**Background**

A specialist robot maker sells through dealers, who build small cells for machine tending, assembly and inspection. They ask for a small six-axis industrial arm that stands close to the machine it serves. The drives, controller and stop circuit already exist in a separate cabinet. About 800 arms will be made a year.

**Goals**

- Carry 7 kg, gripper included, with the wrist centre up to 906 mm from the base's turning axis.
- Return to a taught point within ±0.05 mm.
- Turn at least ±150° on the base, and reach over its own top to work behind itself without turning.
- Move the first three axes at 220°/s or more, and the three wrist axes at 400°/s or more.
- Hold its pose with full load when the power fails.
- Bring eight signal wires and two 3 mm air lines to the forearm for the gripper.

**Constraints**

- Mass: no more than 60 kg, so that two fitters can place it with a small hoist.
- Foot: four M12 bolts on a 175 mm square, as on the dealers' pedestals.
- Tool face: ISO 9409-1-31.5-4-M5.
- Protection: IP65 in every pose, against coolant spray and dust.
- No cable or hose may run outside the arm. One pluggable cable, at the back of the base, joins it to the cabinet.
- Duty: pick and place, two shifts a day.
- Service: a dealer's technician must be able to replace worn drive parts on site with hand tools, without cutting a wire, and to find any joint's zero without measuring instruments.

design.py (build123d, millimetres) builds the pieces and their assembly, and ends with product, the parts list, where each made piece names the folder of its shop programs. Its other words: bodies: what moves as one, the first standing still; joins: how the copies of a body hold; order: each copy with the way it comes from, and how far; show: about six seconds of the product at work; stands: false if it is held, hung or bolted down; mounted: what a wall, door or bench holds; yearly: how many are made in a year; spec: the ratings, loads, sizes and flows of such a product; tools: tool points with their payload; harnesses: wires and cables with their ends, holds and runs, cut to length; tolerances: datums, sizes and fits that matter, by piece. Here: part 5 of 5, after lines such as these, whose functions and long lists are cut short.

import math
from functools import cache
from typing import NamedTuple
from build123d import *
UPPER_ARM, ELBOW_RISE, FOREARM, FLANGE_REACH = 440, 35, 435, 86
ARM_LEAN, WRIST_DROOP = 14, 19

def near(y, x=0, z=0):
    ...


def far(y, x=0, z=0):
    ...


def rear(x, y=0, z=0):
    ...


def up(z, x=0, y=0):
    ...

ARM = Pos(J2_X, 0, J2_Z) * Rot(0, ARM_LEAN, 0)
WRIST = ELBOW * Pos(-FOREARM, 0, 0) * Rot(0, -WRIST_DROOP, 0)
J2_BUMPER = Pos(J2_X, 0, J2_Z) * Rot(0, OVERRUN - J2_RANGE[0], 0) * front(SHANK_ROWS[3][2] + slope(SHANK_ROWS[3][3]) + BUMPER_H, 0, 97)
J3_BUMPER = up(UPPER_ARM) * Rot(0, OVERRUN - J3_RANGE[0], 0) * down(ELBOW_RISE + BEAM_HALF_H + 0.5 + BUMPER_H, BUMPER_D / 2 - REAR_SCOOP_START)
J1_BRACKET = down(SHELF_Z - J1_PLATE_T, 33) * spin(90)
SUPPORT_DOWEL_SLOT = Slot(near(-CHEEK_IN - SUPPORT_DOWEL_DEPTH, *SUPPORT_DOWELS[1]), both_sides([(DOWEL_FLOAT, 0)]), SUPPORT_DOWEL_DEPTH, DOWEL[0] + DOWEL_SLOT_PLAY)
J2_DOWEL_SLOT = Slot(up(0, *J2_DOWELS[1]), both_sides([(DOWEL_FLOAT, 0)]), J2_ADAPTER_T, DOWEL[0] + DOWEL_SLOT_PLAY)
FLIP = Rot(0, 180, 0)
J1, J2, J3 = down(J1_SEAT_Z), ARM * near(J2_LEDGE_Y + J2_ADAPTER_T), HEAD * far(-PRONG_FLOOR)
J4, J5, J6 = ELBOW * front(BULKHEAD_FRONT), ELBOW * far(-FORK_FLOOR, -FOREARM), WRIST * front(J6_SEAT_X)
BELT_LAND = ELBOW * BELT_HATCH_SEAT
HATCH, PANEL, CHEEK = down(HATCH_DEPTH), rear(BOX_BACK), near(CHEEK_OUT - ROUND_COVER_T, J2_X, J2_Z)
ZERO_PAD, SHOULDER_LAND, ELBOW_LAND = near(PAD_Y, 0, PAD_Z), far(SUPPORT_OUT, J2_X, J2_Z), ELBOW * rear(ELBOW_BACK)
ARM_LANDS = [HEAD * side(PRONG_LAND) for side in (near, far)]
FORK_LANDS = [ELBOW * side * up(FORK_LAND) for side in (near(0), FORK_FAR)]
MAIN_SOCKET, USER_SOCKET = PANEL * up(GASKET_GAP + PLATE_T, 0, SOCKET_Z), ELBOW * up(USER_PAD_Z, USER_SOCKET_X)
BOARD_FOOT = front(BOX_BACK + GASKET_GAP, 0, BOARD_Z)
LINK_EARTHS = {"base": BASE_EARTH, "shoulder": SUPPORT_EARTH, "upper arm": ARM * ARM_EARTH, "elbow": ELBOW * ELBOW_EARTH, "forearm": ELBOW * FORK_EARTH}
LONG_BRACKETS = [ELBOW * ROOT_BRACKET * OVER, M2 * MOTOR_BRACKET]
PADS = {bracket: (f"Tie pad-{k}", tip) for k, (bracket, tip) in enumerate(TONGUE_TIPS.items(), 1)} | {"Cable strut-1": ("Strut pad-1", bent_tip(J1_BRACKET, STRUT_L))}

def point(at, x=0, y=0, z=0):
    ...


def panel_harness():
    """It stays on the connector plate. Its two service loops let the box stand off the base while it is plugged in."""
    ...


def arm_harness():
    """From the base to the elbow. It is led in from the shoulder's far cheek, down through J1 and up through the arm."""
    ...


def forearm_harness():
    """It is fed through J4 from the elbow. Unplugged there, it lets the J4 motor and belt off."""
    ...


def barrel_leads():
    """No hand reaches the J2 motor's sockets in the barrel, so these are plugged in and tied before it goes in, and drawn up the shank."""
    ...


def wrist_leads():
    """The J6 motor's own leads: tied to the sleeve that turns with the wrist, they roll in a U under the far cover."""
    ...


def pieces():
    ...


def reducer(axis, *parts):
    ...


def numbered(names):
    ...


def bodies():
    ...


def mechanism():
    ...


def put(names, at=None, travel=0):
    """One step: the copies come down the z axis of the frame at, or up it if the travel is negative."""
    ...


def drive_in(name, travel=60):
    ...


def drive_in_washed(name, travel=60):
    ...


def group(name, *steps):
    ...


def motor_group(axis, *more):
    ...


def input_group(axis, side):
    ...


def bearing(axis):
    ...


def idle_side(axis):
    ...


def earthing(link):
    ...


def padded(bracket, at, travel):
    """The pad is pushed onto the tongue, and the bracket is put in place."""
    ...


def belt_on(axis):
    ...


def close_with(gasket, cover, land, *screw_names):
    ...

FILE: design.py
def order():
    return [
        input_group(1, J1),
        group("shoulder", put("Shoulder"), put("J1 sleeve", J1, 60), put("@J1 unit", J1, 120), drive_in("J1 flange screw", 100), put("J1 seal", J1, 80),
              put(["Dowel-1", "Dowel-2"], far(0), 70)),
        motor_group(1, *padded("Cable strut-1", J1_BRACKET, 140), drive_in("J1 bracket screw", 140)),
        put("Base"), put("J1 seal ring", up(0), 30), put("Stop buffer", up(0), 30), drive_in("Stop screw"), put("@shoulder", up(0), 100), drive_in("J1 spline screw", 220),
        put("@J1 motor", rear(0), 160), belt_on(1), *drive_in_washed("J1 plate screw", 190), put("Bumper-1", J2_BUMPER, 30),

        motor_group(2, *padded("Long bracket-2", LONG_BRACKETS[1], 8), drive_in("Motor bracket screw", 30)),
        group("J2 unit", put(reducer(2, "flexspline", "circular spline")), put("J2 flange O-ring", J2, -20), put("J2 output O-ring", J2, 20)),
        group("upper arm", put("Upper arm"), put(["Dowel-4", "Dowel-5"], J2, 60), put("@J2 motor", J2, 190), put("@J2 unit", J2, 70),
              drive_in("J2 flange screw", 80), put(bearing(2), far(0), 40),
              put("J2 seal", far(0), 40), *padded("Short bracket-1", far(0), 40), drive_in("J2 bracket screw"), drive_in("Arm blanking screw"), put("Bumper-2", ARM * J3_BUMPER, 30)),
        put("@upper arm", far(0), 240), drive_in("J2 output screw"),
        # The ring is slid onto the bearing, and clamped where it has settled once the support is dowelled and bolted.
        put("J2 seal ring", far(0), 40), put("Shoulder support", far(0), 60), drive_in("Support screw"), drive_in("J2 ring screw"),
        *padded("Flat bracket-1", far(0), 40), drive_in("Support bracket screw"),

        input_group(4, J4 * FLIP),
        group("elbow", put("Elbow housing"), put("J4 seal ring", J4, 30), put([f"Motor pillar-{k}" for k in range(1, 5)], J4, -140), put("@J4 unit", J4, 90), drive_in("J4 flange screw"),
              put("J3 seal", near(0), 30), drive_in("Elbow blanking screw")),
        input_group(3, near(0)), motor_group(3),
        put("@elbow", ARM, 170), put("@J3 unit", near(0), 90), drive_in("J3 flange screw"), drive_in("J3 output screw", 190),
        put("Pillar plate", far(0), 70), drive_in("Pillar plate screw", 70), *idle_side(3), put("@J3 motor", near(0), 180), belt_on(3), *drive_in_washed("J3 plate screw"),
        *padded("Short bracket-2", far(0), 50), drive_in("Arm bracket screw"), put(["Prong pillar-1", "Prong pillar-2"], far(0), 50), put(["Stub pillar-1", "Stub pillar-2"], far(0), 70),
        *padded("Crank bracket-1", far(0), 50), drive_in("Prong bracket screw"), *padded("Crank bracket-2", far(0), 50), drive_in("Elbow bracket screw"),

        # The J4 belt goes in on its motor's pulley and slides onto the reducer's, which has no flange.
        motor_group(4, belt_on(4)),
        put("@J4 motor", J4, -180), *drive_in_washed("J4 plate screw", 160),
        group("unions", put("Elbow plug plate"), put(["Air fitting-5", "Air fitting-6"], J4, -30), put(["Union nut-1", "Union nut-2"], J4, 30)),
        put("@unions") | {"path": [point(Rot(0, ARM_LEAN, 0), *move) for move in ((3, 0, 0), (0, -2, -8), (90, 0, 0))]}, drive_in("Elbow plug plate screw"),
        *padded("Short bracket-3", J4, -80), drive_in("J4 bracket screw"),
        group("extension", put("Forearm extension"), put("J4 sleeve", J4, -30), put("J4 seal", J4, -80), put("Dowel-3", J4, 30)), put("@extension", J4, 90), drive_in("J4 output screw", 140),
        group("forearm", put("Forearm"), *padded("Long bracket-1", J4, -50), drive_in("Root bracket screw"), put("User socket", USER_SOCKET, 30),
              put(["Air fitting-3", "Air fitting-4"], USER_SOCKET, 30), *padded("Flat bracket-2", far(0), 30), drive_in("Fork bracket screw")),
        put("@forearm", J4, 40), *drive_in_washed("Forearm screw", 300),

        input_group(5, near(0)), motor_group(5), motor_group(6),
        put([f"Hole plug-{k}" for k in range(1, 5)], J4, 150),
        put("Wrist housing", J6, 130), put("@J5 unit", near(0), 60), drive_in("J5 flange screw"), drive_in("J5 output screw", 110),
        put("@J5 motor", near(0), 130), belt_on(5), *drive_in_washed("J5 plate screw"),
        group("J6 unit", put(reducer(6, "flexspline", "circular spline")), put("J6 flange O-ring", J6, -20), put("J6 output O-ring", J6, 20),
              put("Tool flange", J6, 20), drive_in("J6 output screw")),
        put("@J6 motor", J6, 130), put("@J6 unit", J6, 40), put("Nose O-ring", J6, 40), put("Wrist nose", J6, 40), drive_in("J6 flange screw"),
        put("Sleeve pin", far(0), 70), put("J5 sleeve", far(0), 70), *idle_side(5),

        *[step for link in LINK_EARTHS for step in earthing(link)],
        put("Plug plate-1", far(0), 50), drive_in("Arm plug plate screw"), put("Plug plate-2", far(0), 50), drive_in("Fork plug plate screw"),
        put("Base plug plate", PANEL, 80), drive_in("Base plug plate screw", 80),
        group("panel", put("Connector plate"), put("Main socket", PANEL, 40), drive_in("Socket screw"), put(["Air fitting-1", "Air fitting-2"], PANEL, 40),
              put(["Earth lock washer-1", "Earth lock washer-2"], BOARD_FOOT, 20), drive_in("Earth screw"), put([f"Board pillar-{k}" for k in range(1, 5)], BOARD_FOOT, 30),
              put("Encoder board", BOARD_FOOT, 30), drive_in("Board screw")),
        group("box", put("Connector box"), *close_with("Plate gasket", "@panel", PANEL, "Connector plate screw")),
        *close_with("Box gasket", "@box", PANEL, "Box screw"),
        *close_with("Bottom gasket", "Bottom cover", HATCH, "Bottom cover screw"),
        put("Round cover", CHEEK, 30), drive_in("Round cover screw"), put("Oval plate", ZERO_PAD, 30), drive_in("Oval plate screw"),
        *close_with("Shoulder gasket", "Shoulder cover", SHOULDER_LAND, "Shoulder cover screw"),
        *close_with("Elbow gasket", "Elbow cover", ELBOW_LAND, "Elbow cover screw"),
        *close_with("Belt gasket", "Belt cover", BELT_LAND, "Belt cover screw"),
        *[step for k, hand in enumerate(("Near", "Far")) for step in (
            *close_with(f"Arm gasket-{k + 1}", f"Arm cover-{k + 1}", ARM_LANDS[k], f"{hand} arm cover screw"),
            *close_with(f"Forearm gasket-{k + 1}", f"Forearm cover-{k + 1}", FORK_LANDS[k], f"{hand} forearm cover screw", f"{hand} forearm tip screw"))],
    ]


def reach_to(seconds, j1, j2, j3, j4=0, j5=None, j6=0):
    """A move to the controller's angles; without j5 the flange points straight down."""
    j5 = 90 - j2 - j3 if j5 is None else j5
    return {"move": {"J1": j1, "J2": j2 + ARM_LEAN, "J3": j3, "J4": j4, "J5": j5 - WRIST_DROOP, "J6": j6}, "seconds": seconds}


product = {
    "name": "Six-axis industrial arm, 7 kg, 906 mm",
    "yearly": 800,
    "pieces": pieces(),
    "bodies": bodies(),
    # The dowels are m6 in H7, tapped in and shut in their blind holes, and are drawn at nominal size
    # Every screw is set with thread locker, which also seals the tapped holes that go through
    # Metal faces that meet without a gasket or an O-ring get flange sealant
    "joins": [[*numbered(pair), "press"] for pair in (
        ("J1 seal", "Shoulder"), ("J3 seal", "Elbow housing"), ("J4 seal", "Forearm extension"), ("J1 sleeve", "Shoulder"), ("J4 sleeve", "Forearm extension"),
        ("J2 seal", "Upper arm"), ("J3 idle seal", "Elbow housing"), ("J5 idle seal", "Wrist housing"), ("Sleeve pin", "Wrist housing"),
        ("J1 seal ring", "Base"), ("J4 seal ring", "Elbow housing"), *[(pad, bracket) for bracket, (pad, _) in PADS.items()],
        ("J2 bearing inner ring", "Upper arm"), ("J3 bearing outer ring", "Elbow housing"), ("J5 bearing outer ring", "Wrist housing"),
        ("Dowel-1", "Shoulder"), ("Dowel-2", "Shoulder"), ("Dowel-3", "Forearm extension"), ("Dowel-4", "Upper arm"), ("Dowel-5", "Upper arm"),
        *[(f"Hole plug-{k}", "Forearm") for k in range(1, 5)])],
    # The flanks of a dowel slot locate its piece across the dowels' line.
    "tolerances": {name: {"features": [{"at": point(cut.at, 0, side * cut.width / 2, cut.height / 2), "place": 0.01} for side in (1, -1)]}
                   for name, cut in (("J2 motor adapter", J2_DOWEL_SLOT), ("Shoulder support", SUPPORT_DOWEL_SLOT))},
    **mechanism(),
    "tools": [{"on": "Tool flange-1", "at": point(WRIST, -FLANGE_REACH), "payload_kg": 7}],
    "harnesses": [barrel_leads(), wrist_leads(), forearm_harness(), arm_harness(), panel_harness()],
    "order": order(),
    "show": [reach_to(1.1, 55, 30, 10), reach_to(0.5, 55, 46, 20), reach_to(0.5, 55, 25, 5), reach_to(1.1, 0, 0, -15, 100, 60, 180),
             reach_to(0.9, -30, 0, -15, -80, 60, -180), reach_to(1, -115, 25, 5, j6=-90), reach_to(0.5, -115, 46, 20, j6=-90),
             reach_to(1.4, 0, -ARM_LEAN, 0, j5=WRIST_DROOP)],
    "stands": False,
    "mounted": ["Base-1"],
    "spec": {"grams": 52000, "ip": 65, "mates": [["Tool flange-1", "PCD 31.5"]]},
}
